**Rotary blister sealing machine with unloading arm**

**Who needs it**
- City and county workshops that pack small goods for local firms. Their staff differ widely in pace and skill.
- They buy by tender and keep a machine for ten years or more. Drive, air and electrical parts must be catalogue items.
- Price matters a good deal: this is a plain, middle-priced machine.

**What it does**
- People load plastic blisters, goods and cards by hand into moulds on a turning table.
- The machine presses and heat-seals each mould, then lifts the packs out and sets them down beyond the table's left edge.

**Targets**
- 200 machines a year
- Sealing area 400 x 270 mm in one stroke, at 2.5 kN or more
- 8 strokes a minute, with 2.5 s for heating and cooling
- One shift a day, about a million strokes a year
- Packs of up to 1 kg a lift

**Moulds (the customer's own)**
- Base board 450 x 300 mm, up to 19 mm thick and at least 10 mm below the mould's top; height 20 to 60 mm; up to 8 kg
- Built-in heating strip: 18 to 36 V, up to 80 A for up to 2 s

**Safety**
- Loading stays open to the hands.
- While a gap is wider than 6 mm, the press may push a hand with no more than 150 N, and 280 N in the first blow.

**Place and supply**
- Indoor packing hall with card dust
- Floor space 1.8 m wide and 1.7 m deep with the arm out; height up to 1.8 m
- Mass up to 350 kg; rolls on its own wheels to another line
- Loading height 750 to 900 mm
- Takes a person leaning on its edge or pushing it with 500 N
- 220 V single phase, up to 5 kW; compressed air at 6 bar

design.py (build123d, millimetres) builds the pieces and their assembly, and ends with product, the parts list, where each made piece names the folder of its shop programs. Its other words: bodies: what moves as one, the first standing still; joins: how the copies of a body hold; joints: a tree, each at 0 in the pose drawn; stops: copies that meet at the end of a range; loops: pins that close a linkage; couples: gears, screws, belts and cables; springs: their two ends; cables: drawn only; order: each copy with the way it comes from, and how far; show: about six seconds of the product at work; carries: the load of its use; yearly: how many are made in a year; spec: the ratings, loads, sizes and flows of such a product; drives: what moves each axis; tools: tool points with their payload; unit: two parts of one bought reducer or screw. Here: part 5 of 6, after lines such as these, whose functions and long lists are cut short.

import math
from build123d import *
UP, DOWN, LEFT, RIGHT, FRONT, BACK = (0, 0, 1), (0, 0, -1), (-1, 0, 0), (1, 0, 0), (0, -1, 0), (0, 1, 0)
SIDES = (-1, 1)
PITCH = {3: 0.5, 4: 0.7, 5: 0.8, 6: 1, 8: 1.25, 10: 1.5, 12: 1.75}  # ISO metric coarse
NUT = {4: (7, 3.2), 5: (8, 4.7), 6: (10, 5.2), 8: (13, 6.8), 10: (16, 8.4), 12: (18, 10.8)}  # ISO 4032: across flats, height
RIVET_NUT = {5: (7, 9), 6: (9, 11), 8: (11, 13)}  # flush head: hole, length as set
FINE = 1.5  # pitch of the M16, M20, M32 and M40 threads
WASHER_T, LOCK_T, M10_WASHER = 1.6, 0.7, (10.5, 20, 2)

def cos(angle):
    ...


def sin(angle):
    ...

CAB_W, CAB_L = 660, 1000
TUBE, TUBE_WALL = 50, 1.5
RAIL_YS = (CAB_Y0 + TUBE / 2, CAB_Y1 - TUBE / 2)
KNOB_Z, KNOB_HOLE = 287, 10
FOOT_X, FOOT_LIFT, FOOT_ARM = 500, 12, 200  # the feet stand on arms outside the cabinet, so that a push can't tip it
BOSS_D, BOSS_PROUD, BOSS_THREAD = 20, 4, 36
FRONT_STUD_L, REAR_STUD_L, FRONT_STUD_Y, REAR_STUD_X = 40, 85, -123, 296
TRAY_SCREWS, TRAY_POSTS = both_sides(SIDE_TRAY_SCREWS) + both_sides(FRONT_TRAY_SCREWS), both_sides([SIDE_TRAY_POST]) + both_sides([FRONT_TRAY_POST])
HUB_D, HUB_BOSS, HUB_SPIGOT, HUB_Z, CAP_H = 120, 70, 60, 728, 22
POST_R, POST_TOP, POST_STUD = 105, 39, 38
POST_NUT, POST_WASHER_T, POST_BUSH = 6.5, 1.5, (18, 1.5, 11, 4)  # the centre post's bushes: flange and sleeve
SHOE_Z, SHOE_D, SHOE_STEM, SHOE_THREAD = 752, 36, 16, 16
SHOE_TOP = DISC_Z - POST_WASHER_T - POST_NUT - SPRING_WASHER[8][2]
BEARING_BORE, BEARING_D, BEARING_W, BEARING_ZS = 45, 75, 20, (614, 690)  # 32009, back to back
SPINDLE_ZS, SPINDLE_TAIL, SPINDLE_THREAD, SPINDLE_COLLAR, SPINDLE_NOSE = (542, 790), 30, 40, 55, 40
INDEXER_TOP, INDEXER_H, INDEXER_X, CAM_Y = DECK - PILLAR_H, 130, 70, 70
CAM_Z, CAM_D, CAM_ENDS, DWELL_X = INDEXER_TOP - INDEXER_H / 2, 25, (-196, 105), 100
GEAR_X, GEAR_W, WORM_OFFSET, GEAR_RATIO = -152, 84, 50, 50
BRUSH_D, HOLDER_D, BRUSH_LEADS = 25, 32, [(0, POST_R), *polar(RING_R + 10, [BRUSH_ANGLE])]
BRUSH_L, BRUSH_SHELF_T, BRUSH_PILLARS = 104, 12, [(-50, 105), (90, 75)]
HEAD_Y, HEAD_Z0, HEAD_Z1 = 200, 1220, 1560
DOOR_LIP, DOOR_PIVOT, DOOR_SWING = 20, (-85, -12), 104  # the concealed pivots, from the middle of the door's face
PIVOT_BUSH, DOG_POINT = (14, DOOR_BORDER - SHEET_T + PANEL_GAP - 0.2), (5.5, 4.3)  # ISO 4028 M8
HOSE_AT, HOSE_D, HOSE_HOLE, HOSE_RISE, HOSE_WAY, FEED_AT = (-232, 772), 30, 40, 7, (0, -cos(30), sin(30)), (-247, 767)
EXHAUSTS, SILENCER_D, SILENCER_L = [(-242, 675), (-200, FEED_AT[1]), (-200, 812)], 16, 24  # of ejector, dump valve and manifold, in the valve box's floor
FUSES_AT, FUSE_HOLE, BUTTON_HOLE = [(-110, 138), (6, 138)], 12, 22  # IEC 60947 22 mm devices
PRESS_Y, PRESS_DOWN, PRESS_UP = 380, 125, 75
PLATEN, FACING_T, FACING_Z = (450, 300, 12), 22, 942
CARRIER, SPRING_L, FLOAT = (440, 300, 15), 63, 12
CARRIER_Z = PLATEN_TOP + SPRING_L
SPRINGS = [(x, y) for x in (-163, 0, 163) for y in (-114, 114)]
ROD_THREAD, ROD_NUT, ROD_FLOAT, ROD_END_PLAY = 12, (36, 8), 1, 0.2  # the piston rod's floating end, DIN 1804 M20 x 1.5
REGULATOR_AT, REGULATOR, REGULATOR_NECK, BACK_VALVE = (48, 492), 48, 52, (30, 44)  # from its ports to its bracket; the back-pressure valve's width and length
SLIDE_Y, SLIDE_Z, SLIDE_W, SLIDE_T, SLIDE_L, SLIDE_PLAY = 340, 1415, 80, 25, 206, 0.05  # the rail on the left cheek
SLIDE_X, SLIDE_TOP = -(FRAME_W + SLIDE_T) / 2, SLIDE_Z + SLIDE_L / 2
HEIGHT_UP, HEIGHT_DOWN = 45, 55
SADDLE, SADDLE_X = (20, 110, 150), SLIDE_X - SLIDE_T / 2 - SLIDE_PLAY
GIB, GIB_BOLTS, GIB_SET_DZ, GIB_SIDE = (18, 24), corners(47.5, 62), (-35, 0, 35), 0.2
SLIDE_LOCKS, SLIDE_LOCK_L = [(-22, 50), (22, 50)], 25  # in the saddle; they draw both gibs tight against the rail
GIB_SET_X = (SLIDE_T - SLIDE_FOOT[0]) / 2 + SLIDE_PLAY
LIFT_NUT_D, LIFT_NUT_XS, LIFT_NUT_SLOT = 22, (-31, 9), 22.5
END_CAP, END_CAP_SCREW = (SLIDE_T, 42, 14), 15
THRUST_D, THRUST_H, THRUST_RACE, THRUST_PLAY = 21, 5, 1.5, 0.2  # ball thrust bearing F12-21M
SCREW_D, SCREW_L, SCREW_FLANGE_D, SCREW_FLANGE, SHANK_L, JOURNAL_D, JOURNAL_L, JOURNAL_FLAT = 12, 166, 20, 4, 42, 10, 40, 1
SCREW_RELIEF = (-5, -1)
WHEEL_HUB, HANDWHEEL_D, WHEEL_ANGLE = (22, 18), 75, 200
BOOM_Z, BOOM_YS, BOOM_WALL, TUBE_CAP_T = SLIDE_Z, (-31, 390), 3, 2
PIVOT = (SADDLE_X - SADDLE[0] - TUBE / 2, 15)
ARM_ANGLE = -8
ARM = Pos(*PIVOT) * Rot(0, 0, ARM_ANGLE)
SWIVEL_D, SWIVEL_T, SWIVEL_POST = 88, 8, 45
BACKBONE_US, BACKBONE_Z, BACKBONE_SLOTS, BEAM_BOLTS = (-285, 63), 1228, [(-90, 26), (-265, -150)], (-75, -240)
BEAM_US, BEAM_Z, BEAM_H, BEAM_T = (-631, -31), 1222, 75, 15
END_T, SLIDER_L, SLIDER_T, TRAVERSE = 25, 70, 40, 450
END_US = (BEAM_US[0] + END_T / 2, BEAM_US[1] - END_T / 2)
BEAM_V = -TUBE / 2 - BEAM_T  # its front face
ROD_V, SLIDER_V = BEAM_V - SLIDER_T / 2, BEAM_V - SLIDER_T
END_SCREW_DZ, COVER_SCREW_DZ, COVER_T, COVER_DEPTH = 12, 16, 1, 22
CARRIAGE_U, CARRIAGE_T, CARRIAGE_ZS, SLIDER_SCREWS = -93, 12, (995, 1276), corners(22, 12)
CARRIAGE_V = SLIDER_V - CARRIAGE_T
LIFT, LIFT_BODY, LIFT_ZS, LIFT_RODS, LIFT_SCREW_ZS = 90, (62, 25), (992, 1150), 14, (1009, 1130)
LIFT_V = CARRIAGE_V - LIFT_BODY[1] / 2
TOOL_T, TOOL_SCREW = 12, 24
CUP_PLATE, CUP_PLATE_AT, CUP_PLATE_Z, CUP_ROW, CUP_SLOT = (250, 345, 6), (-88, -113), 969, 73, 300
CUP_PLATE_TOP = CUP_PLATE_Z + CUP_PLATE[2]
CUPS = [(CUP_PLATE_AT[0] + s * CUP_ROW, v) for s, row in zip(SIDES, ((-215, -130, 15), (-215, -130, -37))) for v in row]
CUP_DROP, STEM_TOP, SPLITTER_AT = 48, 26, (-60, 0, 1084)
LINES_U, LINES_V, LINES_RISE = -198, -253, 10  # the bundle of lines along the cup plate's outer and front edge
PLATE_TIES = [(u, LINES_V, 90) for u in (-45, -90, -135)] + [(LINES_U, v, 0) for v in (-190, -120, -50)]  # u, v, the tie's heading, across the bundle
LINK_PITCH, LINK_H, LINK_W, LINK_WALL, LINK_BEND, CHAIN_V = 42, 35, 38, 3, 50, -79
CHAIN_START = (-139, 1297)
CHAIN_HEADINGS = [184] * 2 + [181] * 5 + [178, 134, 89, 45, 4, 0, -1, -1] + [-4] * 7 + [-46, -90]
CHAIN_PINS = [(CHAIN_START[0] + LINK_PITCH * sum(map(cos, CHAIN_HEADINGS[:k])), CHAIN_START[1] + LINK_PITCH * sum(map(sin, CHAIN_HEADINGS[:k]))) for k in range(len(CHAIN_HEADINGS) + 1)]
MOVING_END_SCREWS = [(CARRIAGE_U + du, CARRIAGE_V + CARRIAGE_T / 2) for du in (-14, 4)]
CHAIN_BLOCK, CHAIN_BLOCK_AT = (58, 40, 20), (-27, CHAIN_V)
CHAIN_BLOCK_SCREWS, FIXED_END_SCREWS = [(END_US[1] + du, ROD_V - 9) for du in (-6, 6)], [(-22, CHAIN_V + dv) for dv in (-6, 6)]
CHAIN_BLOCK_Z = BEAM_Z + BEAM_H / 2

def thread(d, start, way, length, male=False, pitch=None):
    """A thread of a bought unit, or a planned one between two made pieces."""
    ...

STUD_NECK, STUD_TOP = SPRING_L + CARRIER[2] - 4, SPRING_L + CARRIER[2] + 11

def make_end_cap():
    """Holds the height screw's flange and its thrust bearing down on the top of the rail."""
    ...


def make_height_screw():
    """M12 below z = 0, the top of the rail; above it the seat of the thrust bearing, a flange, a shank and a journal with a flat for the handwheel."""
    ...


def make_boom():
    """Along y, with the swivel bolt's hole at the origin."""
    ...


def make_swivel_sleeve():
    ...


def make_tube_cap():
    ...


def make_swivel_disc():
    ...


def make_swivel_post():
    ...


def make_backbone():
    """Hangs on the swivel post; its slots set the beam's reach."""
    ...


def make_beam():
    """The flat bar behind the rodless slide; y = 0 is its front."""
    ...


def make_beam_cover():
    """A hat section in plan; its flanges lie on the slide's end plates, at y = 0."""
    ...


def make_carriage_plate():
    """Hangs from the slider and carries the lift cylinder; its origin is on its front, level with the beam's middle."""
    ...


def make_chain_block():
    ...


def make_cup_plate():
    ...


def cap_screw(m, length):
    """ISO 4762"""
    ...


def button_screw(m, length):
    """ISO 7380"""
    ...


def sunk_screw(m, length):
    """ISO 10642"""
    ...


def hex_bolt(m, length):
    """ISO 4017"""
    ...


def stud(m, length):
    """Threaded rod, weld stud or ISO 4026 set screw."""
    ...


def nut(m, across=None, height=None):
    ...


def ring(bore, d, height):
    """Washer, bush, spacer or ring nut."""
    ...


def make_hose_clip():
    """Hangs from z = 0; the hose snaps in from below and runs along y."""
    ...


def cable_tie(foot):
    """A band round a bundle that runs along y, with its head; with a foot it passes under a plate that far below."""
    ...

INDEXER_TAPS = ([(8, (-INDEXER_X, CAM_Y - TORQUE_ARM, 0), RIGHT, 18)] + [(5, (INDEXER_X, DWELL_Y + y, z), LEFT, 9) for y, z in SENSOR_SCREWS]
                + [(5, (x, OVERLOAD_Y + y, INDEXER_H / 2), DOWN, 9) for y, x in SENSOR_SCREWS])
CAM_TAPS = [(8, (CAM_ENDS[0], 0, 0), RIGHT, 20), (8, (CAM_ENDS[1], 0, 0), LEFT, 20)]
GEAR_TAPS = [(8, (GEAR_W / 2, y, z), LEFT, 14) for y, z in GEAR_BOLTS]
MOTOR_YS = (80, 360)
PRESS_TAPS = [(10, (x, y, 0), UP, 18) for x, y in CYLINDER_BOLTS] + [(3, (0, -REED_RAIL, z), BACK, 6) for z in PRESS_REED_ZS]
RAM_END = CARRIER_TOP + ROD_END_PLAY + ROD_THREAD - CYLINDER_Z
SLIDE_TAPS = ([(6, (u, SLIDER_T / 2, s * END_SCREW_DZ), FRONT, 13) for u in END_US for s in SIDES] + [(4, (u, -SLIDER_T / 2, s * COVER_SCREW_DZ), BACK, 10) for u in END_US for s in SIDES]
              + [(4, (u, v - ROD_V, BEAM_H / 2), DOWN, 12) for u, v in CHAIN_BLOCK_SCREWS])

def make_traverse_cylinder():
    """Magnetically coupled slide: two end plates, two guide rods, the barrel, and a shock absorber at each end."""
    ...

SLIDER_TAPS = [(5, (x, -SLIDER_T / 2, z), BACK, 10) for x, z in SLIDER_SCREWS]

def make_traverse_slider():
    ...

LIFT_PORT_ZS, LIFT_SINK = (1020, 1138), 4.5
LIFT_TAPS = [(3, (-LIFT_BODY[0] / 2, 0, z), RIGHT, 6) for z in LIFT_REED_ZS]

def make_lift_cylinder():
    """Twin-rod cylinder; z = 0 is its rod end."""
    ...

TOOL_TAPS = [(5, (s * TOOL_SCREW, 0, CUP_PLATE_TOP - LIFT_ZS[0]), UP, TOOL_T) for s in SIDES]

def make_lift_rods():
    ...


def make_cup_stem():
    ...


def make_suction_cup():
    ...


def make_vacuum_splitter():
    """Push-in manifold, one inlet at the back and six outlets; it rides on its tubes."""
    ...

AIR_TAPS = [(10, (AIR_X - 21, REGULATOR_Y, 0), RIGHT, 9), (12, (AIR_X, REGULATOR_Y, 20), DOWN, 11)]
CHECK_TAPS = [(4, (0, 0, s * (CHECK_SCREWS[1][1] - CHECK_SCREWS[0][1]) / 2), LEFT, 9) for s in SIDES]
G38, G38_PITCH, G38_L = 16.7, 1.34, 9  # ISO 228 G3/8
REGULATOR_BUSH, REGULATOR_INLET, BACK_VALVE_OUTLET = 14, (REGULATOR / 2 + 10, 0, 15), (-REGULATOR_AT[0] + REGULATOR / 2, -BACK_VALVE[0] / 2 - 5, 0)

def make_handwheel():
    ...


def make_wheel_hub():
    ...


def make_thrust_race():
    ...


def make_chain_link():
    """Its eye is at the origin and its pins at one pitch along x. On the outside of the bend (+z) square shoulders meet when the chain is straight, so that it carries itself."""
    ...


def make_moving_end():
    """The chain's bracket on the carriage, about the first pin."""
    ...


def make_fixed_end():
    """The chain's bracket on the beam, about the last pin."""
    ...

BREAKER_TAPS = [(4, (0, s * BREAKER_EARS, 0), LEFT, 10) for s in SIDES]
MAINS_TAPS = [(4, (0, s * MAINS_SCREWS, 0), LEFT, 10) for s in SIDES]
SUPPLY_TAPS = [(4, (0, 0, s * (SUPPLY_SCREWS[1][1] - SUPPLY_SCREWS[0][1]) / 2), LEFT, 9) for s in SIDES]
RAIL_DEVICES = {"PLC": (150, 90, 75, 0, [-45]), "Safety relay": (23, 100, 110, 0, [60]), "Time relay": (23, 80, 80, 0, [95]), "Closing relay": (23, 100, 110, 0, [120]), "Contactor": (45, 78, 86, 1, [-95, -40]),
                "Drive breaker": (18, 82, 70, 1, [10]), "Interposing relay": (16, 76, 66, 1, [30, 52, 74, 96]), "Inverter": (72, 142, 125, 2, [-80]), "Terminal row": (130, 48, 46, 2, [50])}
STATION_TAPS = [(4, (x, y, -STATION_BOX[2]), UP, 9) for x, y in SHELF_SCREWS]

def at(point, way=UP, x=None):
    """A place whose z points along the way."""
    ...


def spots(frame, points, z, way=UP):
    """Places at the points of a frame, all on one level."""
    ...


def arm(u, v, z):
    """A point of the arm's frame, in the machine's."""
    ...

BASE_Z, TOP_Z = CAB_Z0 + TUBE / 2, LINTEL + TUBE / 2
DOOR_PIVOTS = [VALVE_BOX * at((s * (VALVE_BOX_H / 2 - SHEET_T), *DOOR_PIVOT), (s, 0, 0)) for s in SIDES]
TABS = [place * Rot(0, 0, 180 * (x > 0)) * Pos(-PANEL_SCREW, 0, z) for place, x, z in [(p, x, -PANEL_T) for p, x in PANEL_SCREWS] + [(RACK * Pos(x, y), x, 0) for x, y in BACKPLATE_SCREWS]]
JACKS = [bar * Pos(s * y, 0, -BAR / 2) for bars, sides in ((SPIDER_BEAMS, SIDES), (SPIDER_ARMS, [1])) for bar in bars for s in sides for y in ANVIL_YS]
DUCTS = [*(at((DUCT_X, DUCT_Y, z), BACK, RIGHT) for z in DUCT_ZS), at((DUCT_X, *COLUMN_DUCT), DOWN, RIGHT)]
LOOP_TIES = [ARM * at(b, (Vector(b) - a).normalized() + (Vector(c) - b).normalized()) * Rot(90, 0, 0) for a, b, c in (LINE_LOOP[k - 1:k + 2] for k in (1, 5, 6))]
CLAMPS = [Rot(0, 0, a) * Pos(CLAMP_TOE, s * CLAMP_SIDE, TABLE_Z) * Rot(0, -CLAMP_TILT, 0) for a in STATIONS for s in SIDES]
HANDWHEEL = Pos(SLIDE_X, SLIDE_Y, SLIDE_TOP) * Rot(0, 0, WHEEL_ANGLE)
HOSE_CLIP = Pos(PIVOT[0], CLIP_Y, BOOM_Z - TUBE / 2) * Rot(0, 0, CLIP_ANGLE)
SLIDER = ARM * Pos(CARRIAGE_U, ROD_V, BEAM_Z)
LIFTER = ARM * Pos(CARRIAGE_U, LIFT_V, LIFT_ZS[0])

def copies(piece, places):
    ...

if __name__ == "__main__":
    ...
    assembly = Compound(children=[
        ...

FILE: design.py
        HANDWHEEL * Pos(0, 0, THRUST_H - THRUST_RACE) * make_thrust_race(),  # Thrust bearing race
        Pos(SLIDE_X, SLIDE_Y, SLIDE_TOP) * make_end_cap(),  # End cap
        *copies(cap_screw(5, 20), [Pos(SLIDE_X, SLIDE_Y + s * END_CAP_SCREW, SLIDE_TOP + END_CAP[2]) for s in SIDES]),  # End cap screw
        HANDWHEEL * make_height_screw(),  # Height screw
        HANDWHEEL * Pos(0, 0, SHANK_L) * make_wheel_hub(),  # Handwheel hub
        HANDWHEEL * Pos(0, 0, SHANK_L + WHEEL_HUB[1]) * make_handwheel(),  # Handwheel
        HANDWHEEL * at((JOURNAL_D / 2 - JOURNAL_FLAT + 8, 0, SHANK_L + WHEEL_HUB[1] + 6), RIGHT) * stud(5, 8),  # Handwheel screw
        HANDWHEEL * at((JOURNAL_D / 2 - JOURNAL_FLAT + 12, 0, SHANK_L + WHEEL_HUB[1] / 2), RIGHT) * cap_screw(5, 12),  # Handwheel hub screw
        # boom and beam
        Pos(*PIVOT, BOOM_Z) * make_boom(),  # Boom
        Pos(*PIVOT, BOOM_Z - TUBE / 2) * make_swivel_sleeve(),  # Swivel sleeve
        HOSE_CLIP * make_hose_clip(),  # Hose clip
        HOSE_CLIP * at((0, 0, -4), DOWN) * button_screw(5, 12),  # Hose clip screw
        *copies(make_tube_cap(), [at((PIVOT[0], y, BOOM_Z), way, RIGHT) for y, way in zip(BOOM_YS, (FRONT, BACK))] + [ARM * at((BACKBONE_US[1], 0, BACKBONE_Z), RIGHT, BACK)]
                + [at((s * (CAB_W / 2 + FOOT_ARM), y, BASE_Z), (s, 0, 0), BACK) for s in SIDES for y in RAIL_YS]),  # Tube cap
        *copies(make_swivel_disc(), [Pos(*PIVOT, BOOM_Z - TUBE / 2 - k * SWIVEL_T) for k in (1, 2)]),  # Swivel disc
        Pos(*PIVOT, BACKBONE_Z + TUBE / 2) * make_swivel_post(),  # Swivel post
        Pos(*PIVOT, BOOM_Z + TUBE / 2) * ring(13, 24, 2.5),  # Swivel washer
        Pos(*PIVOT, BOOM_Z + TUBE / 2 + 2.5) * hex_bolt(12, 90),  # Swivel bolt
        ARM * Pos(0, 0, BACKBONE_Z) * make_backbone(),  # Backbone
        ARM * Pos(0, BEAM_V, BEAM_Z) * make_beam(),  # Beam
        *copies(ring(8.4, 16, WASHER_T), [ARM * at((u, BOOM_WALL - TUBE / 2, BACKBONE_Z), BACK) for u in BEAM_BOLTS]),  # Beam washer
        *copies(cap_screw(8, 16), [ARM * at((u, BOOM_WALL - TUBE / 2 + WASHER_T, BACKBONE_Z), BACK) for u in BEAM_BOLTS]),  # Beam screw

        ARM * Pos(0, ROD_V, BEAM_Z) * make_traverse_cylinder(),  # Traverse cylinder
        SLIDER * make_traverse_slider(),  # Traverse slider
        *copies(sunk_screw(6, 25), [ARM * at((u, -TUBE / 2, BEAM_Z + s * END_SCREW_DZ), BACK) for u in END_US for s in SIDES]),  # End plate screw
        ARM * Pos(0, SLIDER_V, BEAM_Z) * make_beam_cover(),  # Beam cover
        *copies(cap_screw(4, 8), [ARM * at((u, SLIDER_V - COVER_T, BEAM_Z + s * COVER_SCREW_DZ), FRONT) for u in END_US for s in SIDES]),  # Beam cover screw
        # carriage and cups
        ARM * Pos(CARRIAGE_U, CARRIAGE_V, BEAM_Z) * make_carriage_plate(),  # Carriage plate
        *copies(cap_screw(5, 20), [ARM * at((CARRIAGE_U + x, CARRIAGE_V, BEAM_Z + z), FRONT) for x, z in SLIDER_SCREWS]),  # Carriage screw
        LIFTER * make_lift_cylinder(),  # Lift cylinder
        LIFTER * make_lift_rods(),  # Lift rods
        *copies(cap_screw(4, 30), [ARM * at((CARRIAGE_U, CARRIAGE_V - LIFT_BODY[1] + LIFT_SINK, z), FRONT) for z in LIFT_SCREW_ZS]),  # Lift screw
        ARM * Pos(*CUP_PLATE_AT, CUP_PLATE_Z) * make_cup_plate(),  # Cup plate
        *copies(button_screw(5, 16), spots(ARM, [(CARRIAGE_U + s * TOOL_SCREW, LIFT_V) for s in SIDES], CUP_PLATE_Z, DOWN)),  # Cup plate screw
        *copies(make_cup_stem(), spots(ARM, CUPS, CUP_PLATE_Z)),  # Cup stem
        *copies(make_suction_cup(), spots(ARM, CUPS, CUP_PLATE_Z)),  # Suction cup
        *copies(nut(8, height=4), spots(ARM, CUPS, CUP_PLATE_TOP)),  # Cup nut
        ARM * Pos(SPLITTER_AT) * make_vacuum_splitter(),  # Vacuum splitter
        *copies(cable_tie(LINES_RISE + CUP_PLATE[2]), [ARM * Pos(u, v, CUP_PLATE_TOP + LINES_RISE) * Rot(0, 0, heading) for u, v, heading in PLATE_TIES]),  # Plate tie
        *copies(cable_tie(0), LOOP_TIES),  # Loop tie
        # drag chain
        ARM * Pos(*CHAIN_BLOCK_AT, CHAIN_BLOCK_Z) * make_chain_block(),  # Chain block
        *copies(cap_screw(4, 30), spots(ARM, CHAIN_BLOCK_SCREWS, CHAIN_BLOCK_Z + CHAIN_BLOCK[2])),  # Chain block screw
        ARM * Pos(CHAIN_START[0], CHAIN_V, CHAIN_START[1]) * make_moving_end(),  # Chain moving end
        ARM * Pos(CHAIN_PINS[-1][0], CHAIN_V, CHAIN_PINS[-1][1]) * make_fixed_end(),  # Chain fixed end
        *copies(make_chain_link(), [ARM * Pos(u, CHAIN_V, z) * Rot(0, -a, 0) for (u, z), a in zip(CHAIN_PINS, CHAIN_HEADINGS)]),  # Chain link
        *copies(cap_screw(4, 12), spots(ARM, MOVING_END_SCREWS, CARRIAGE_ZS[1] + 3) + spots(ARM, FIXED_END_SCREWS, CHAIN_BLOCK_Z + CHAIN_BLOCK[2] + 3)),  # Chain screw
    ])


# ================================================================ the product
PAINT, ZINC, STEEL, BLACK, BROWN = "#cbd4d6 paint", "zinc steel", "mild steel S235", "black plastic", "#a6623e plastic"
SHEET, STAINLESS, ALUMINIUM, PHENOLIC, SHAFT = "steel DC01", "stainless steel 304", "aluminium 6061-T6", "phenolic laminate", "steel C45"


def made(material, finish, *names, **more):
    return {name: {"folder": name.lower().replace(" ", "_"), "material": material, "finish": finish, **more} for name in names}


def standard(size, *names, finish=ZINC):
    return {name: {"bought": size, "finish": finish} for name in names}


def unit(title, material, finish, grams, taps=(), threads=()):
    listed = [thread(m, mouth, way, depth) for m, mouth, way, depth in taps] + list(threads)
    return {"bought": title, "material": material, "finish": finish, "grams": grams, **({"threads": listed} if listed else {})}


def male(d, start, way, length, pitch=None):
    return [thread(d, (0, 0, start), way, length, True, pitch)]


def female(d, start, way, length, pitch=None):
    return [thread(d, (0, 0, start), way, length, False, pitch)]


INDEXER = "roller-cam indexing gearbox, 70 centres, 4 stops, 270 degree cam, input shaft 25, output shaft 30, with a locating flange"
GEARMOTOR = "worm gearbox motor NMRV050 50:1, IEC 71 B14, 0.37 kW 220 V 3-phase 1400 rpm, with flywheel fan and spring-applied brake 2.5 N m"
PRESS_CYLINDER = "air cylinder ISO 15552 80 x 200, low-friction seals (moves from 0.1 bar), cushioned, magnetic piston, two throttles, rod extended and threaded 12 long"
TRAVERSE_CYLINDER = "rodless air cylinder slide 20 x 450, two shock absorbers, two throttles, switch magnet on the slider"
LIFT_CYLINDER = "twin-rod air cylinder 20 x 90, magnetic piston"
DRAG_CHAIN, CASTOR, BEARING = "self-supporting drag chain 35 x 38 outside, pitch 42, bend radius 50, with end brackets", "swivel castor 70 mm, stem M12, 200 kg", "taper roller bearing 32009"
AIR_SET, CUP, BRUSH = "air filter-regulator and lubricator G1/4 with gauge, 10 bar", "bellows suction cup 25 mm on a stem M8", "copper-graphite brush 25 mm in a sprung holder M32, 80 A"
CONTROL_STATION, BREAKER = "control station 24 V: start, pause and emergency stop", "circuit breaker 2-pole C32 230 V in a flush frame"
TOUCH_SCREEN, HEATING_METER = "touch screen 7 inch 24 V 8 W", "digital heating meter 24 V 3 W, current input 5 A"
SPEED_CONTROL, SELECTOR = "potentiometer 5 k 2 W with knob and scale plate, bush M10", "cam switch, 8 steps, 690 V 25 A, with knob and scale plate"
RUN_LAMP, POWER_BUTTON, STOP_BUTTON = "pilot lamp 22 mm 24 V 0.5 W", "push button 22 mm 24 V 6 A", "emergency stop button 22 mm, latching, two contacts 24 V 6 A"
HAND_WHEEL, THRUST_BEARING = "handwheel 75 mm with handle and steel hub, bore 10", "ball thrust bearing F12-21M, 12 x 21 x 5"
BARREL_NUT, BARREL_THREAD = female(BUTTON_HOLE, 0, DOWN, 15, 1), male(BUTTON_HOLE, 0, DOWN, 16, 1)

PIECES = {
    **made(STEEL, PAINT, "Base side rail", "Base end rail", "Top side rail", "Top front rail", "Top rear rail", "Crush sleeve", "Outrigger sleeve", "Corner post", "Strip post", "Cross rail", "Foot arm", "Deck", "Panel tab", "Catch bracket", "Outrigger",
           "Left cheek", "Right cheek", "Head plate", "Head rib", "Cheek rib", "Head face", "Tie tube", "Anvil", "Foot bar", "Boom", "Swivel sleeve", "Saddle", "Tube cap", "Swivel disc", "Swivel post", "Backbone", "Rear gib", "Torque arm"),
    **made(STEEL, PAINT, "Leg boss", threads=female(12, 0, UP, BOSS_THREAD)),
    **made(STEEL, PAINT, "Pivot bush", threads=female(8, 0, DOWN, PIVOT_BUSH[1])),
    **made(STEEL, PAINT, "Front gib", threads=[thread(6, (GIB_SET_X, -SADDLE[1] / 2, z), BACK, (SADDLE[1] - SLIDE_W) / 2 - GIB_SIDE) for z in GIB_SET_DZ]),
    **made(SHEET, PAINT, "Cabinet floor", "Mains strip", "End panel", "Left panel", "Right panel", "Throat sheet", "Top cover", "Back cover", "Valve box", "Valve door"),
    **made(STEEL, ZINC, "Drive plate", "Pillar", "Shelf spacer", "Torque spacer", "End washer", "Dwell cam", "Sensor bracket", "Spider plate", "Spider beam", "Spider link", "Spider arm", "Guide plate", "End cap"),
    **made(SHAFT, "blackened steel", "Bearing housing", "Table hub", "Slide rail"),
    **made(SHAFT, "blackened steel", "Spindle", threads=male(SPINDLE_THREAD, BEARING_ZS[0] - BEARING_W - 1 - HUB_Z, DOWN, 12, FINE)),
    **made(SHAFT, ZINC, "Guide sleeve", "Ram flange", "Clamp strap"),
    **made(SHAFT, ZINC, "Platen stud", threads=male(8, -2, DOWN, PLATEN[2] - 2.5) + male(10, STUD_TOP, DOWN, STUD_TOP - STUD_NECK - 3)),
    **made(SHAFT, "blackened steel", "Height screw", threads=male(SCREW_D, -SCREW_L, UP, SCREW_L + SCREW_RELIEF[0])),
    **made("phosphor bronze", "bronze", "Lift nut", threads=female(SCREW_D, LIFT_NUT_D / 2, DOWN, LIFT_NUT_D)),
    **made("hardened shaft steel", "chrome", "Guide rod"),
    **made(STAINLESS, "stainless steel", "Rim skin", "Rim filler", "Top hoop", "Bottom hoop", "Station shelf", "Shelf strip", "Beam cover"),
    **made(ALUMINIUM, "aluminium", "Carrier", "Beam", "Carriage plate", "Chain block"),
    **made(ALUMINIUM, "aluminium", "Platen", threads=[thread(8, (x, y, 0), DOWN, PLATEN[2]) for x, y in SPRINGS]),
    **made(ALUMINIUM, "#e07c0c anodised aluminium", "Hub cap"),
    **made("aluminium 6063-T6", "aluminium", "Guard post"),
    **made("aluminium 5052-H32", "aluminium", "Control panel", "Left tray", "Right tray", "Front tray"),
    **made("aluminium 5052-H32", "#f0cc10 paint", "Guard bar"),
    **made(PHENOLIC, BROWN, "Table disc", "Platen facing", "Cup plate", "Brush shelf", "Ring carrier"),
    **made("acetal (POM)", "white plastic", "Support pad"),
    **made("PC", "clear", "Guard"),
    **made("copper", "copper", "Contact shoe", threads=female(8, SHOE_TOP - SHOE_Z, DOWN, SHOE_THREAD)),
    **made("copper", "copper", "Slip ring", "Return strap", "Return rod"),
    **made("galvanised steel DX51D", ZINC, "Backplate"),
    **made("spring steel", "blackened steel", "Platen spring"),
    **made(STEEL, PAINT, "Head bracket"),
    # Screws and studs on table, press and arm are set with thread locker, but for those that carry current, which have spring washers
    **standard("ISO4762 M3x10", "Reed switch screw"), **standard("ISO4762 M4x8", "Beam cover screw", "Dump valve screw"), **standard("ISO4762 M4x10", "Cheek screw"), **standard("ISO4762 M4x12", "Chain screw"),
    **standard("ISO4762 M4x25", "Ejector screw", "Bleed valve screw"), **standard("ISO4762 M4x30", "Lift screw", "Chain block screw", "Manifold screw"), **standard("ISO4762 M5x10", "Sensor screw"),
    **standard("ISO4762 M5x12", "Air unit screw", "Floor screw", "Handwheel hub screw", "Safety valve screw"), **standard("ISO4762 M5x20", "Sleeve screw", "Carriage screw", "End cap screw"), **standard("ISO4762 M6x12", "Guard post screw"), **standard("ISO4762 M6x20", "Pad screw"),
    **standard("ISO4762 M8x16", "Torque arm screw", "Beam screw"), **standard("ISO4762 M8x20", "Camshaft screw"), **standard("ISO4762 M8x25", "Housing screw", "Pillar screw", "Hub screw"), **standard("ISO4762 M6x30", "Flange screw"),
    **standard("ISO4762 M8x55", "Anchor screw"), **standard("ISO4762 M8x60", "Hub cap screw"), **standard("ISO4762 M8x100", "Shelf screw"), **standard("ISO4762 M10x30", "Guide rod screw"), **standard("ISO4762 M10x35", "Cylinder screw"),
    **standard("ISO7380 M4x6", "Rail screw"), **standard("ISO7380 M4x8", "Control panel screw"), **standard("ISO7380 M4x10", "Strip screw", "Button box screw"), **standard("ISO7380 M5x12", "Hose clip screw", "Shelf strip screw", "Tray screw", "Standoff screw"), **standard("ISO7380 M5x16", "Cup plate screw"),
    **standard("ISO7380 M5x25", "Disc screw"), **standard("ISO7380 M5x8", "Panel screw", "Backplate screw"), **standard("ISO7380 M6x14", "Guard screw"),
    **standard("ISO10642 M6x25", "End plate screw"), **standard("ISO10642 M6x50", "Facing screw"),
    **standard("ISO4017 M6x16", "Earth bolt"), **standard("ISO4017 M6x25", "Heel screw"), **standard("ISO4017 M6x35", "Gib screw"), **standard("ISO4017 M8x16", "Transformer bolt", "Slide rail bolt"), **standard("ISO4017 M8x60", "Flag bolt"), **standard("ISO4017 M10x70", "Outrigger bolt"),
    **standard("ISO4017 M6x16", "Return screw", finish="brass"), **standard("ISO4017 M8x35", "Jack screw"), **standard("ISO4017 M10x12", "Frame bolt"), **standard("ISO4017 M10x25", "Drive plate bolt"), **standard("ISO4017 M12x90", "Swivel bolt"),
    **standard("ISO4026 M5x8", "Handwheel screw"), **standard("ISO4026 M10x12", "Hub set screw"),
    **standard("ISO4032 M5", "Air unit nut", "Floor nut", "Shelf strip nut"), **standard("ISO4032 M6", "Earth nut", "Clamp stud nut", "Adjuster nut"), **standard("ISO4032 M8", "Transformer nut", "Rim nut", "Jack nut", "Flag nut"), **standard("ISO4032 M10", "Outrigger nut"),
    **standard("CLINCH M4", "Clinch nut"), **standard("STANDOFF M5x22", "Tray standoff"), **standard("STUD M4x10", "Panel earth stud"), **standard("ISO4032 M12", "Foot nut"), **standard("ISO4035 M8", "Cup nut"), **standard("ISO4035 M12x1", "Sensor nut", "Closing sensor nut", "Regulator nut"),
    **standard("ISO7089 M6", "Pad washer"), **standard("ISO7089 M8", "Housing washer", "Hub washer", "Beam washer"), **standard("ISO7089 M10", "Outrigger washer", "Cylinder washer"), **standard("ISO7089 M12", "Swivel washer"),
    **standard("DIN315 M6", "Wing nut"), **standard("ROD M6x50", "Clamp stud"), **standard("ISO2338 8x30", "Hub dowel"),
    **{name: unit(f"weld stud M8 x {length}, stainless", STAINLESS, "stainless steel", round(0.33 * length), threads=male(8, 0, DOWN, length)) for name, length in (("Front rim stud", FRONT_STUD_L), ("Rear rim stud", REAR_STUD_L))},
    **{name: unit(f"rivet nut M{m}, flush head", "steel", ZINC, grams, threads=female(m, 0, UP, RIVET_NUT[m][1])) for name, m, grams in (("Rivet nut", 5, 1.3), ("Tray rivet nut", 5, 1.3), ("Pad rivet nut", 6, 3), ("Jack rivet nut", 8, 5))},
    **{name: unit(f"all-metal lock nut DIN 980 M{m}", "steel", ZINC, grams, threads=female(m, 0, UP, NUT[m][1])) for name, m, grams in (("Drive plate nut", 10, 11), ("Levelling nut", 10, 11), ("Facing nut", 6, 2.5))},
    "Panel earth nut": unit("serrated lock nut M4", "steel", ZINC, 1, threads=female(4, 0, UP, NUT[4][1])),
    "Throat plug": unit("blanking plug for a 20 mm hole, snap-in", "PA6", "#cbd4d6 plastic", 1),
    "Stop collar": unit("clamp collar 25 x 45 x 15 with screw M6", "steel", "blackened steel", 125),
    "Loom grommet": unit("open grommet for an 80 mm hole", "rubber", "black rubber", 8),
    "Cheek grommet": unit("open grommet for a 44 mm hole", "rubber", "black rubber", 5),
    "Hose clip": unit("conduit clip 30 mm", "PA6", "grey plastic", 6),
    "Pivot screw": unit("set screw with dog point ISO 4028 M8 x 25, with a locking patch", "steel", "blackened steel", 7, threads=male(8, 0, DOWN, 25 - DOG_POINT[1])),
    "Door pull": unit("recessed pull 92 x 28 with an undercut grip, snap-in", "ABS", BLACK, 18),
    "Door magnet": unit("pot magnet 16 mm on a stud M5, 15 N", "steel", ZINC, 32, threads=male(5, 0, DOWN, 8)),
    "Slot nut": unit("T-slot nut M6, slot 8", "steel", ZINC, 8, threads=female(6, 0, DOWN, 5.8)),
    "Ring screw": unit("insulating countersunk screw M4 x 20", "PA6-GF30", BLACK, 0.4, threads=male(4, -20, UP, 17)),
    "Post bush": unit("insulating shoulder washer M8", "PPS-GF40", BLACK, 1),
    "Post washer": unit("brass washer M8", "brass", "brass", 2),
    "Post nut": unit("brass nut DIN 934 M8", "brass", "brass", 5, threads=female(8, 0, UP, POST_NUT)),
    **{name: unit(f"conical spring washer DIN 6796 M{m}", "spring steel", ZINC, grams) for name, m, grams in (("Post spring washer", 8, 3), ("Return spring washer", 6, 1.4))},
    "Rod nut": unit("round nut DIN 1804 M20 x 1.5", "steel", "blackened steel", 42, threads=female(20, 0, UP, ROD_NUT[1], FINE)),
    "Gib adjuster": unit("set screw M6 x 25 with a brass tip", "steel", "blackened steel", 4, threads=male(6, 0, DOWN, 25)),
    "Slide lock screw": unit("socket screw M8 x 25 with a brass tip", "steel", "blackened steel", 15, threads=male(8, 0, DOWN, SLIDE_LOCK_L)),
    "Thrust bearing seat": unit(THRUST_BEARING, "steel", "steel", 4),
    "Thrust bearing race": unit(THRUST_BEARING, "steel", "steel", 2),
    **{name: unit("cable tie 3.5 mm", "PA6", BLACK, 0.5) for name in ("Plate tie", "Loop tie")},
    "Wiring duct": unit("slotted wiring duct 25 x 30 with lid, self-adhesive, 400 long", "PVC", "grey plastic", 80),
    "Grommet": unit("strain-relief grommet with cord grip, for a 26 mm hole", "rubber", "black rubber", 10),
    "Lead bush": unit("cable grommet bush for a 14 mm hole", "rubber", "black rubber", 2),
    "Guard washer": unit("large washer DIN 9021, 6.4 x 18", "steel", ZINC, 2.8),
    **{name: unit("large washer DIN 9021, 8.4 x 24", "steel", ZINC, 6) for name in ("Shelf washer", "Pillar washer", "Slide rail washer")},
    "Earth lock washer": unit("toothed lock washer DIN 6798 A M6", "steel", ZINC, 0.3),
    "Camshaft lock washer": unit("wedge lock washer pair M8", "steel", ZINC, 1.5),
    "Castor fork": unit(CASTOR, "steel", "#d8d2b8 paint", 280, threads=male(12, 0, UP, 16)),
    "Castor wheel": unit(CASTOR, "PA6", "#2a2a2c plastic", 130),
    "Levelling foot": unit("levelling foot 60 mm, M12", "steel", ZINC, 260, threads=male(12, 50, UP, 55)),
    "Bearing cup": unit(BEARING, "steel", "steel", 110),
    "Bearing cone": unit(BEARING, "steel", "steel", 230),
    "Lip seal": unit("shaft seal 55 x 75 x 8", "rubber NBR", "black rubber", 25),
    "Spindle nut": unit("lock nut KMK 8, with locking insert", "steel", "blackened steel", 100, threads=female(SPINDLE_THREAD, 0, UP, 11, FINE)),
    "Tail key": unit("parallel key DIN 6885 A 8 x 7 x 32", "steel", "steel", 13),
    "Camshaft key": unit("parallel key DIN 6885 A 8 x 7 x 63", "steel", "steel", 27),
    "Nose key": unit("parallel key DIN 6885 A 12 x 8 x 45", "steel", "steel", 32),
    "Safety coupling": unit("backlash-free bellows safety coupling, set to 120 N m, engages in one position, switching ring lifts 2 mm, keyed clamp hubs 30", "steel", "blackened steel", 2400),
    "Indexer case": unit(INDEXER, "cast iron", "#4a6a8a paint", 11500, INDEXER_TAPS),
    "Indexer turret": unit(INDEXER, "steel", "steel", 1900),
    "Indexer cam": unit(INDEXER, "steel", "steel", 2600, CAM_TAPS),
    "Gearbox case": unit(GEARMOTOR, "aluminium", "#4a6a8a paint", 2300, GEAR_TAPS),
    "Worm wheel": unit(GEARMOTOR, "bronze", "bronze", 1200),
    "Motor stator": unit(GEARMOTOR, "aluminium", "#4a6a8a paint", 5700),
    "Motor rotor": unit(GEARMOTOR, "steel", "steel", 3200),
    **{name: unit("inductive proximity switch M12 24 V PNP, range 4 mm", "brass", "nickel", 35, threads=male(12, 0, UP, 45, 1)) for name in ("Dwell sensor", "Overload sensor", "Station sensor")},
    "Brush holder": unit(BRUSH, "brass", "brass", 330, threads=male(HOLDER_D, -8, DOWN, BRUSH_L - 8, FINE)),
    "Brush": unit(BRUSH, "copper", "copper", 80),
    "Brush holder nut": unit("lock nut M32 x 1.5", "brass", "brass", 18, threads=female(HOLDER_D, 0, UP, 6, FINE)),
    "Terminal post": unit("binding post M8 100 A", "brass", "#7a1c26 plastic", 45, threads=male(8, 0, DOWN, POST_STUD)),
    "Heating transformer": unit("safety-isolating heating transformer EN 61558-2-6, 3 kVA intermittent, 220 V, 8 taps, 18 to 36 V, with earthed screen and thermal cut-out", "steel", "#3a3a3a paint", 17000),
    "Heating fuse": unit("covered fuse base NH00 with fuse 63 A gG", "PA6 V0", "#d8d8d0 plastic", 350),
    "Current transformer": unit("current transformer 100 A to 5 A, window 22", "PC V0", BLACK, 300),
    "Circuit breaker": unit(BREAKER, "PA6 V0", "white plastic", 240, BREAKER_TAPS),
    "Breaker lever": unit(BREAKER, "PA6 V0", "#e0502c plastic", 5),
    "Mains terminal": unit("mains terminal block L N PE 600 V 45 A", "PC V0", BLACK, 50, MAINS_TAPS),
    "Speed dial": unit(SPEED_CONTROL, "ABS", "#24485c plastic", 15, threads=male(KNOB_HOLE, 0, DOWN, 12, 0.75)),
    "Speed potentiometer": unit(SPEED_CONTROL, "steel", ZINC, 25, threads=female(KNOB_HOLE, 0, DOWN, 15, 0.75)),
    "Button box": unit(CONTROL_STATION, "ABS V0", "#8c9aa4 plastic", 190, STATION_TAPS),
    "Button box lid": unit(CONTROL_STATION, "ABS V0", "#f0cc10 plastic", 80),
    "Box button": unit(CONTROL_STATION, "zinc", "chrome", 50),
    "Box stop button": unit(CONTROL_STATION, "ABS", "#c42838 plastic", 60),
    "Press cylinder": unit(PRESS_CYLINDER, "aluminium", "aluminium", 3300, PRESS_TAPS),
    "Press piston": unit(PRESS_CYLINDER, "steel", "chrome", 1800, threads=male(20, RAM_END, DOWN, 20, FINE)),
    "Reed switch": unit("reed switch 24 V 0.1 A", "PA6", BLACK, 2),
    "Guide bush": unit("wrapped bush 25 x 28 x 25, PTFE on bronze", "bronze", "bronze", 23),
    "Touch screen": unit(TOUCH_SCREEN, "PC-ABS V0", "#4c505a plastic", 520),
    "Screen glass": unit(TOUCH_SCREEN, "glass", "#3c5c7c plastic", 40),
    "Screen clip": unit("panel mounting clip for a 7 inch screen", "PA6", BLACK, 25),
    "Heating meter": unit(HEATING_METER, "ABS V0", "#26282c plastic", 120),
    "Meter glass": unit(HEATING_METER, "acrylic", "#4c2428 plastic", 3),
    "Meter clip": unit("panel mounting clip for a meter", "PA6", BLACK, 6),
    "Selector dial": unit(SELECTOR, "ABS", "#1e3448 plastic", 35, threads=male(BUTTON_HOLE, 0, DOWN, 12, 1)),
    "Selector switch": unit(SELECTOR, "PA6 V0", BLACK, 220, threads=BARREL_NUT),
    "Run lamp": unit(RUN_LAMP, "PC", "#14984c plastic", 15, threads=BARREL_THREAD),
    "Power button": unit(POWER_BUTTON, "PC", "#14885c plastic", 15, threads=BARREL_THREAD),
    "Stop button": unit(STOP_BUTTON, "PC", "#c42838 plastic", 25, threads=BARREL_THREAD),
    **{name: unit(title, "PA6 V0", BLACK, 35, threads=BARREL_NUT) for name, title in (("Lamp holder", RUN_LAMP), ("Power contacts", POWER_BUTTON), ("Stop contacts", STOP_BUTTON))},
    "Fuse holder": unit("panel fuse holder 250 V with fuse (3 A control, 15 A heating)", "bakelite", BLACK, 12, threads=male(FUSE_HOLE, 0, DOWN, 14, 1)),
    "Fuse holder nut": unit("lock nut M12 x 1", "PA6", BLACK, 1, threads=female(FUSE_HOLE, 0, UP, 4, 1)),
    "DIN rail": unit("DIN rail 35 x 7.5", "steel", ZINC, 90),
    "PLC": unit("PLC 24 V, 16 inputs, 12 relay outputs", "PC-ABS V0", "#50545c plastic", 480),
    "Safety relay": unit("safety relay 24 V, two channels", "PA6 V0", "#f0cc10 plastic", 190),
    "Time relay": unit("time relay 24 V, 0 to 10 s", "PA6 V0", "#d8d8d0 plastic", 90),
    "Contactor": unit("contactor 25 A, coil 24 V", "PA6 V0", "#d8d8d0 plastic", 370),
    "Drive breaker": unit("circuit breaker 1-pole and neutral C10 230 V", "PA6 V0", "white plastic", 110),
    "Interposing relay": unit("interposing relay 24 V 8 A in its socket", "PA6 V0", "#3868a8 plastic", 60),
    "Inverter": unit("frequency inverter 0.4 kW 220 V 2.5 A", "PC-ABS V0", "#50545c plastic", 1100),
    "Terminal row": unit("row of 20 terminals 4 mm2 32 A", "PA6 V0", "#9a9a9a plastic", 200),
    "Power supply": unit("power supply 230 V to 24 V 4.5 A", "aluminium", "aluminium", 340, SUPPLY_TAPS),
    "Check valve": unit("double pilot check valve G3/8, cross-piloted, with two bleed ports M5", "aluminium", "aluminium", 280, CHECK_TAPS),
    "Closing sensor": unit("fail-safe inductive proximity switch M12 24 V, two safety outputs, PL d, range 4 mm", "brass", "nickel", 35, threads=male(12, 0, UP, 45, 1)),
    "Closing relay": unit("safety relay 24 V, two channels", "PA6 V0", "#f0cc10 plastic", 190),
    "Press safety valve": unit("self-monitoring double safety valve 3/2 G3/8, PL e, exhausts without current, two coils 24 V 4.5 W, with silencer, push-in 8 and 10", "aluminium", "aluminium", 930),
    "Press regulator": unit("precision regulator G3/8, relieving, with return flow, 0.1 to 2 bar, sealed at 0.75 bar, panel bush M12 x 1", "aluminium", "aluminium", 320,
                            threads=[thread(12, (0, REGULATOR_NECK, 0), BACK, REGULATOR_BUSH, True, 1), thread(G38, (-REGULATOR / 2, 0, 0), RIGHT, G38_L + 2, False, G38_PITCH)]),
    "Back-pressure valve": unit("back-pressure valve G3/8 with free return flow, opens at 0.2 bar, push-in 8", "aluminium", "aluminium", 100, threads=[thread(G38, (0, 0, 0), RIGHT, G38_L, True, G38_PITCH)]),
    "Bleed valve": unit("push-button bleed valve for two lines, spring return, orifices 0.6 mm, push-in 4", "aluminium", "aluminium", 80),
    "Air unit": unit(AIR_SET, "aluminium", "#b8b8b0 paint", 480, AIR_TAPS),
    "Regulator knob": unit(AIR_SET, "acetal (POM)", BLACK, 60, threads=male(12, 20, DOWN, 8)),
    "Air gauge": unit("pressure gauge 40 mm, 10 bar", "steel", "black paint", 50, threads=male(10, 0, DOWN, 7)),
    "Valve manifold": unit("manifold with three 5/3 solenoid valves (press: centre exhausted; traverse: centre pressurised, with a check valve in its supply; lift: centre closed) and one 3/2, "
                           "24 V 3 W, with manual overrides, multi-pin plug and common exhaust", "aluminium", "aluminium", 1700),
    "Dump valve": unit("soft-start and dump valve 3/2 G1/4, exhausts without current, 24 V 3 W", "aluminium", "aluminium", 400),
    "Silencer": unit("flat bulkhead silencer M16, push-in 10", "brass", "brass", 25, threads=male(SILENCER_D, 0, UP, SILENCER_L, FINE)),
    "Silencer nut": unit("lock nut M16 x 1.5", "brass", "brass", 8, threads=female(SILENCER_D, 0, UP, 5, FINE)),
    "Vacuum ejector": unit("vacuum ejector, nozzle 1.5 mm", "aluminium", "aluminium", 110),
    "Hose fitting": unit("conduit gland M40, angled", "PA6", BLACK, 35, threads=male(HOSE_HOLE, 0, DOWN, 10, FINE)),
    "Hose fitting nut": unit("lock nut M40 x 1.5", "PA6", BLACK, 6, threads=female(HOSE_HOLE, 0, UP, 6, FINE)),
    "Handwheel": unit(HAND_WHEEL, "bakelite", BLACK, 95, [(5, (13, 0, 6), LEFT, 8)]),
    "Handwheel hub": unit(HAND_WHEEL, "steel", ZINC, 40, [(5, (WHEEL_HUB[0] / 2, 0, WHEEL_HUB[1] / 2), LEFT, 6)]),
    "Traverse cylinder": unit(TRAVERSE_CYLINDER, "aluminium", "aluminium", 1750, SLIDE_TAPS),
    "Traverse slider": unit(TRAVERSE_CYLINDER, "aluminium", "aluminium", 480, SLIDER_TAPS),
    "Lift cylinder": unit(LIFT_CYLINDER, "aluminium", "aluminium", 430, LIFT_TAPS),
    "Lift rods": unit(LIFT_CYLINDER, "steel", "aluminium", 230, TOOL_TAPS),
    "Cup stem": unit(CUP, "brass", "nickel", 18, threads=male(8, 0, UP, 15)),
    "Suction cup": unit(CUP, "silicone", "#d8d0c8 plastic", 4),
    "Vacuum splitter": unit("push-in manifold, 6 mm to six 4 mm", "PBT-GF30", "#1c2848 plastic", 25),
    "Chain link": unit(DRAG_CHAIN, "PA6-GF30", "#34363e plastic", 20),
    "Chain moving end": unit(DRAG_CHAIN, "PA6-GF30", "#34363e plastic", 15),
    "Chain fixed end": unit(DRAG_CHAIN, "PA6-GF30", "#34363e plastic", 15),
}


def each(name, last=1, first=1):
    """The copies of a piece, from the first to the last."""
    return [f"{name}-{k}" for k in range(first, last + 1)]


def every(count, *names):
    return [copy for name in names for copy in each(name, count)]


def one(*names):
    return [name if name[-1].isdigit() else f"{name}-1" for name in names]


def joined(kind, *groups):
    """Joins of each copy in the first group with its fellow in the second; a single copy serves all."""
    return [[a, b, kind] for first, second in zip(groups[::2], groups[1::2]) for a, b in zip(first, second * len(first) if len(second) == 1 else second)]


def put(names, way=None, travel=60, then=None):
    """One step of the assembly; "then" is a further straight move outward."""
    names = one(names) if isinstance(names, str) and names[0] != "@" else [names] if isinstance(names, str) else names
    if way is None:
        return {"put": names}
    return {"put": names, "path": [[travel * w for w in way], list(then)]} if then else {"put": names, "from": list(way), "travel": travel}


def aside(name, *steps):
    return {"group": name, "steps": list(steps)}


def reeds(first, way):
    return [put(each(name, first + 1, first), way, 30) for name in ("Reed switch", "Reed switch screw")]


ALONG, ACROSS = (cos(ARM_ANGLE), sin(ARM_ANGLE), 0), (-sin(ARM_ANGLE), cos(ARM_ANGLE), 0)
OUTWARD, FORWARD = tuple(-a for a in ALONG), tuple(-a for a in ACROSS)

# The chain rolls between its 3rd and 15th link; the links beyond never bend, but stand locked on their shoulders at the carriage and over the beam
ROLLING, CHAIN_LOOP = range(2, 15), 7
STROKE, TRAVERSE_SPEED = [*range(0, TRAVERSE, 2 * LINK_PITCH), TRAVERSE], 400
LINK_BODIES = ["carriage" if k < ROLLING[0] else f"chain link {k + 1}" if k in ROLLING else "boom" for k in range(len(CHAIN_HEADINGS))]


def chain_pin(k):
    return arm(CHAIN_PINS[k][0], CHAIN_V, CHAIN_PINS[k][1])


def chain_range(k):
    """What two links allow, from straight to their full bend and nothing back, counted from the way they lie."""
    bend = CHAIN_HEADINGS[k - 1] - CHAIN_HEADINGS[k]
    return [-bend, LINK_BEND - bend] if k < CHAIN_LOOP else [bend - LINK_BEND, bend]


def traverse_stroke(stations):
    """The steps of a stroke. The chain's bend rolls on by one link for two pitches of travel; its first and last pin and the loop's follow."""
    bends = {k: CHAIN_HEADINGS[k - 1] - CHAIN_HEADINGS[k] for k in ROLLING[1:]}
    for before, travel in zip(stations, stations[1:]):
        links, part = divmod(travel / (2 * LINK_PITCH), 1)
        rolled = {k: (1 - part) * bends.get(k + links, 0) + part * bends.get(k + links + 1, 0) - bends[k] for k in bends if k != CHAIN_LOOP}
        angles = {f"chain pin {k + 1}": round(angle if k < CHAIN_LOOP else -angle, 1) for k, angle in rolled.items()}
        yield {"move": {"traverse": travel, **angles}, "seconds": abs(travel - before) / TRAVERSE_SPEED, "steady": True}


BODIES = {
    "frame": ["Deck-1"],
    "table": one("Spindle", "Spindle nut", "Nose key", "Safety coupling", "Indexer turret", "Table hub", "Spider plate", "Table disc", "Hub cap", "Slip ring", "Ring carrier", "Return strap", "Return rod")
    + every(2, "Tail key", "Hub set screw", "Bearing cone", "Spider beam", "Spider link", "Hub dowel", "Post bush", "Return spring washer", "Return screw") + each("Hub cap screw", 3) + each("Hub washer", 9)
    + every(4, "Spider arm", "Rivet nut", "Disc screw", "Ring screw", "Post washer", "Contact shoe", "Flag bolt", "Flag nut") + every(5, "Terminal post", "Post spring washer") + every(6, "Hub screw", "Post nut")
    + every(len(CLAMPS), "Clamp strap", "Heel screw", "Clamp stud", "Clamp stud nut", "Wing nut") + every(len(JACKS), "Jack rivet nut", "Jack nut", "Jack screw"),
    "camshaft": one("Indexer cam", "Camshaft key", "Worm wheel", "Dwell cam") + every(2, "End washer", "Camshaft lock washer", "Camshaft screw"),
    "rotor": ["Motor rotor-1"],
    "door": one("Valve door", "Door pull"),
    "ram": one("Press piston", "Rod nut", "Ram flange", "Carrier") + each("Guide rod", 2) + each("Stop collar", 2) + each("Guide rod screw", 2) + each("Flange screw", 4),
    "platen": one("Platen", "Platen facing") + each("Facing screw", 4) + each("Facing nut", 4) + each("Platen stud", 6) + each("Platen spring", 6) + each("Levelling nut", 6),
    "handwheel": one("Height screw", "Thrust bearing race", "Handwheel hub", "Handwheel", "Handwheel screw", "Handwheel hub screw"),
    "boom": one("Saddle", "Front gib", "Rear gib", "Lift nut", "Boom", "Swivel sleeve", "Swivel post", "Swivel washer", "Swivel bolt", "Backbone", "Beam", "Traverse cylinder", "Beam cover", "Chain block", "Chain fixed end")
    + one("Rivet nut-5", "Hose clip", "Hose clip screw") + each("Gib screw", 4) + each("Gib adjuster", 3) + each("Adjuster nut", 3) + each("Tube cap", 3) + each("Swivel disc", 2) + each("Beam washer", 2) + each("Beam screw", 2) + each("Reed switch", 4, 3) + each("Reed switch screw", 4, 3) + each("End plate screw", 4) + each("Beam cover screw", 4)
    + every(2, "Slide lock screw", "Chain block screw") + each("Chain screw", 4, 3),
    "carriage": one("Traverse slider", "Carriage plate", "Lift cylinder", "Chain moving end") + each("Carriage screw", 4) + each("Reed switch", 6, 5) + each("Reed switch screw", 6, 5) + each("Lift screw", 2) + each("Chain screw", 2) + one("Loop tie"),
    "cup head": one("Lift rods", "Cup plate", "Vacuum splitter") + each("Cup plate screw", 2) + each("Cup stem", 6) + each("Suction cup", 6) + each("Cup nut", 6) + each("Plate tie", len(PLATE_TIES)) + each("Loop tie", len(LOOP_TIES), 2),
}

for body, link in zip(LINK_BODIES, each("Chain link", len(LINK_BODIES))):
    BODIES.setdefault(body, []).append(link)

TAB_HOSTS = one(*["Corner post-1"] * 2, *["Corner post-3"] * 2, *["Corner post-4"] * 2, *["Corner post-2"] * 2, *["Corner post-2"] * 2, *["Corner post-1"] * 2, *["Strip post"] * 2, *["Corner post-4"] * 2,
                *["Head face"] * 2, *["Tie tube-2"] * 2, *["Tie tube-1"] * 2, *["Tie tube-2"] * 2, *["Right cheek"] * 2, *["Left cheek"] * 2)
FRAME_MEMBERS = one("Head plate", "Throat sheet", "Head face") + every(2, "Head rib", "Tie tube", "Anvil")
END_RAILS, SIDE_RAILS = each("Base end rail", 2) + one("Top front rail", "Top rear rail"), each("Base side rail", 2) + each("Top side rail", 2)
RIM_STUDS = each("Front rim stud", 2) + each("Rear rim stud", 2)
JOINS = [
    # MIG welds on the steel, TIG on the rim
    *joined("weld", END_RAILS[:2], SIDE_RAILS[:1], END_RAILS[:2], SIDE_RAILS[1:2], END_RAILS[2:], SIDE_RAILS[2:3], END_RAILS[2:], SIDE_RAILS[3:],
            each("Cross rail", 2), SIDE_RAILS[:1], each("Cross rail", 2), SIDE_RAILS[1:2], each("Cross rail", 4, 3), SIDE_RAILS[2:3], each("Cross rail", 4, 3), SIDE_RAILS[3:],
            each("Corner post", 2), SIDE_RAILS[:1], each("Corner post", 4, 3) + one("Strip post"), SIDE_RAILS[1:2], each("Corner post", 2), SIDE_RAILS[2:3], each("Corner post", 4, 3) + one("Strip post"), SIDE_RAILS[3:],
            each("Leg boss", 8), SIDE_RAILS[:1] * 2 + SIDE_RAILS[1:2] * 2 + each("Foot arm", 4), each("Foot arm", 4), SIDE_RAILS[:1] * 2 + SIDE_RAILS[1:2] * 2, each("Tube cap", 7, 4), each("Foot arm", 4), SIDE_RAILS[:2], one("Cabinet floor"), SIDE_RAILS[2:] + END_RAILS[2:] + each("Cross rail", 4, 3), one("Deck"),
            one("Corner post-3", "Strip post"), one("Mains strip"), each("Panel tab", len(TABS)), TAB_HOSTS, each("Pivot bush", 2) + one("Catch bracket"), one("Valve box"),
            FRAME_MEMBERS + one("Foot bar-1", "Valve box") + each("Cheek rib", 2), one("Left cheek"), every(2, "Cheek rib", "Head rib", "Head bracket"), one("Head plate"), FRAME_MEMBERS + one("Foot bar-2"), one("Right cheek"),
            each("Spider beam", 2) + each("Spider link", 2), one("Spider plate"), each("Spider arm", 4), each("Spider beam", 2) * 2,
            one("Top hoop", "Bottom hoop") + each("Rim filler", 2), one("Rim skin"), each("Rim filler", 2), one("Top hoop"), one("Station shelf"), one("Shelf strip"), RIM_STUDS, one("Bottom hoop"),
            each("Outrigger sleeve", 2), one("Top front rail"), each("Crush sleeve", 2), SIDE_RAILS[2:], one("Swivel sleeve", "Saddle", "Tube cap-1", "Tube cap-2", "Swivel disc-1"), one("Boom"), one("Swivel disc-2", "Backbone"), one("Swivel post"), one("Tube cap-3"), one("Backbone")),
    *joined("press", each("Bearing cup", 2) + one("Lip seal"), one("Bearing housing"), each("Bearing cone", 2) + one("Tail key", "Nose key"), one("Spindle"), one("Tail key-2", "Camshaft key"), one("Indexer turret", "Indexer cam"), each("Hub dowel", 2), one("Table hub"),
            each("Guide bush", 4), each("Guide sleeve", 2) * 2, each("Lead bush", 3), one("Drive plate"), each("Tray standoff", 4), one("Left tray", "Right tray", "Front tray", "Front tray"), each("Clinch nut", 6), one("Backplate"), one("Panel earth stud"), one("Control panel")),
    *joined("crimp", each("Rivet nut", 5), one("Spider link-2", "Spider beam-2", "Spider link-1", "Spider beam-1", "Boom"), each("Pad rivet nut", 4), each("Anvil", 2) * 2, each("Tray rivet nut", len(TRAY_SCREWS)), one("Bottom hoop"),
            each("Jack rivet nut", len(JACKS)), sorted(each("Spider beam", 2) * 4) + sorted(each("Spider arm", 4) * 2)),
    *joined("snap", one("Door pull"), one("Valve door"), one("Throat plug"), one("Throat sheet"), each("Loom grommet", 2), one("Deck"), each("Cheek grommet", 2), one("Left cheek"), each("Grommet", 3), one("Mains strip", "Mains strip", "Valve box"), each("Chain link", 2, 2), one("Chain link"), each("Chain link", len(LINK_BODIES), ROLLING[-1] + 3), each("Chain link", len(LINK_BODIES) - 1, ROLLING[-1] + 2),
            *(group for name, (*_, rail, places) in RAIL_DEVICES.items() for group in (each(name, len(places)), one(f"DIN rail-{rail + 1}")))),
    *joined("glue", each("Guard bar", 2), one("Guard"), each("Wiring duct", len(DUCTS)), one("Right cheek")),
    *joined("tie", each("Plate tie", len(PLATE_TIES)), one("Cup plate")),
    *joined("clamp", one("Screen clip", "Meter clip"), one("Touch screen", "Heating meter"), each("Stop collar", 2), each("Guide rod", 2), one("Spindle", "Indexer turret"), one("Safety coupling")),
]

JOINTS = [
    {"name": "table", "type": "hinge", "on": "frame", "moves": "table", "at": [0, 0, BEARING_ZS[1]], "axis": UP},
    {"name": "camshaft", "type": "hinge", "on": "frame", "moves": "camshaft", "at": [0, CAM_Y, CAM_Z], "axis": RIGHT},
    {"name": "motor", "type": "hinge", "on": "frame", "moves": "rotor", "at": [GEAR_X, CAM_Y + MOTOR_YS[0], CAM_Z - WORM_OFFSET], "axis": BACK},
    {"name": "press", "type": "slide", "on": "frame", "moves": "ram", "at": [0, PRESS_Y, HEAD_Z0], "axis": DOWN, "range": [-PRESS_UP, PRESS_DOWN]},
    {"name": "platen float", "type": "slide", "on": "ram", "moves": "platen", "at": [0, PRESS_Y, CARRIER_Z], "axis": UP, "range": [0, FLOAT]},
    {"name": "handwheel", "type": "hinge", "on": "frame", "moves": "handwheel", "at": [SLIDE_X, SLIDE_Y, SLIDE_TOP], "axis": UP,
     "range": [-HEIGHT_UP * 360 / PITCH[SCREW_D], HEIGHT_DOWN * 360 / PITCH[SCREW_D]]},
    {"name": "arm height", "type": "slide", "on": "frame", "moves": "boom", "at": [SLIDE_X, SLIDE_Y, SLIDE_Z], "axis": UP, "range": [-HEIGHT_DOWN, HEIGHT_UP]},
    {"name": "traverse", "type": "slide", "on": "boom", "moves": "carriage", "at": arm(CARRIAGE_U, ROD_V, BEAM_Z), "axis": OUTWARD, "range": [0, TRAVERSE]},
    {"name": "lift", "type": "slide", "on": "carriage", "moves": "cup head", "at": arm(CARRIAGE_U, LIFT_V, LIFT_ZS[0]), "axis": DOWN, "range": [0, LIFT]},
    {"name": "valve door", "type": "hinge", "on": "frame", "moves": "door", "at": tuple(DOOR_PIVOTS[0].position), "axis": UP, "range": [0, DOOR_SWING], "holds_by": "hand"},  # the magnet keeps it shut
    *({"name": f"chain pin {k + 1}", "type": "hinge", "on": LINK_BODIES[k - (k < CHAIN_LOOP)], "moves": LINK_BODIES[k - (k > CHAIN_LOOP)], "at": chain_pin(k), "axis": ACROSS, "range": chain_range(k), "limp": True}
      for k in [*range(ROLLING[0], CHAIN_LOOP), *range(ROLLING[-1] + 1, CHAIN_LOOP, -1)]),
]

WELD_CABINET = [
    put(SIDE_RAILS[:1]), put(END_RAILS[:2] + each("Cross rail", 2), RIGHT, 700), put(SIDE_RAILS[1:2], RIGHT), put(each("Foot arm", 2), LEFT), put(each("Foot arm", 4, 3), RIGHT), put(each("Tube cap", 5, 4), LEFT), put(each("Tube cap", 7, 6), RIGHT), put(each("Leg boss", 8), DOWN), put("Cabinet floor", UP),
    put(each("Corner post", 4) + one("Strip post"), UP), put("Mains strip", UP, 420), put(SIDE_RAILS[2:3], UP), put(END_RAILS[2:] + each("Cross rail", 4, 3), UP), put(SIDE_RAILS[3:], UP),
    put(each("Outrigger sleeve", 2), BACK, 60, (0, 0, 100)), put("Crush sleeve-1", DOWN, 60, (-100, 0, 0)), put("Crush sleeve-2", DOWN, 60, (100, 0, 0)),
    *(put(each("Panel tab", k + 4, k + 1), way) for k, way in zip(range(0, 16, 4), (FRONT, BACK, LEFT, RIGHT))), put("Deck", UP),
]
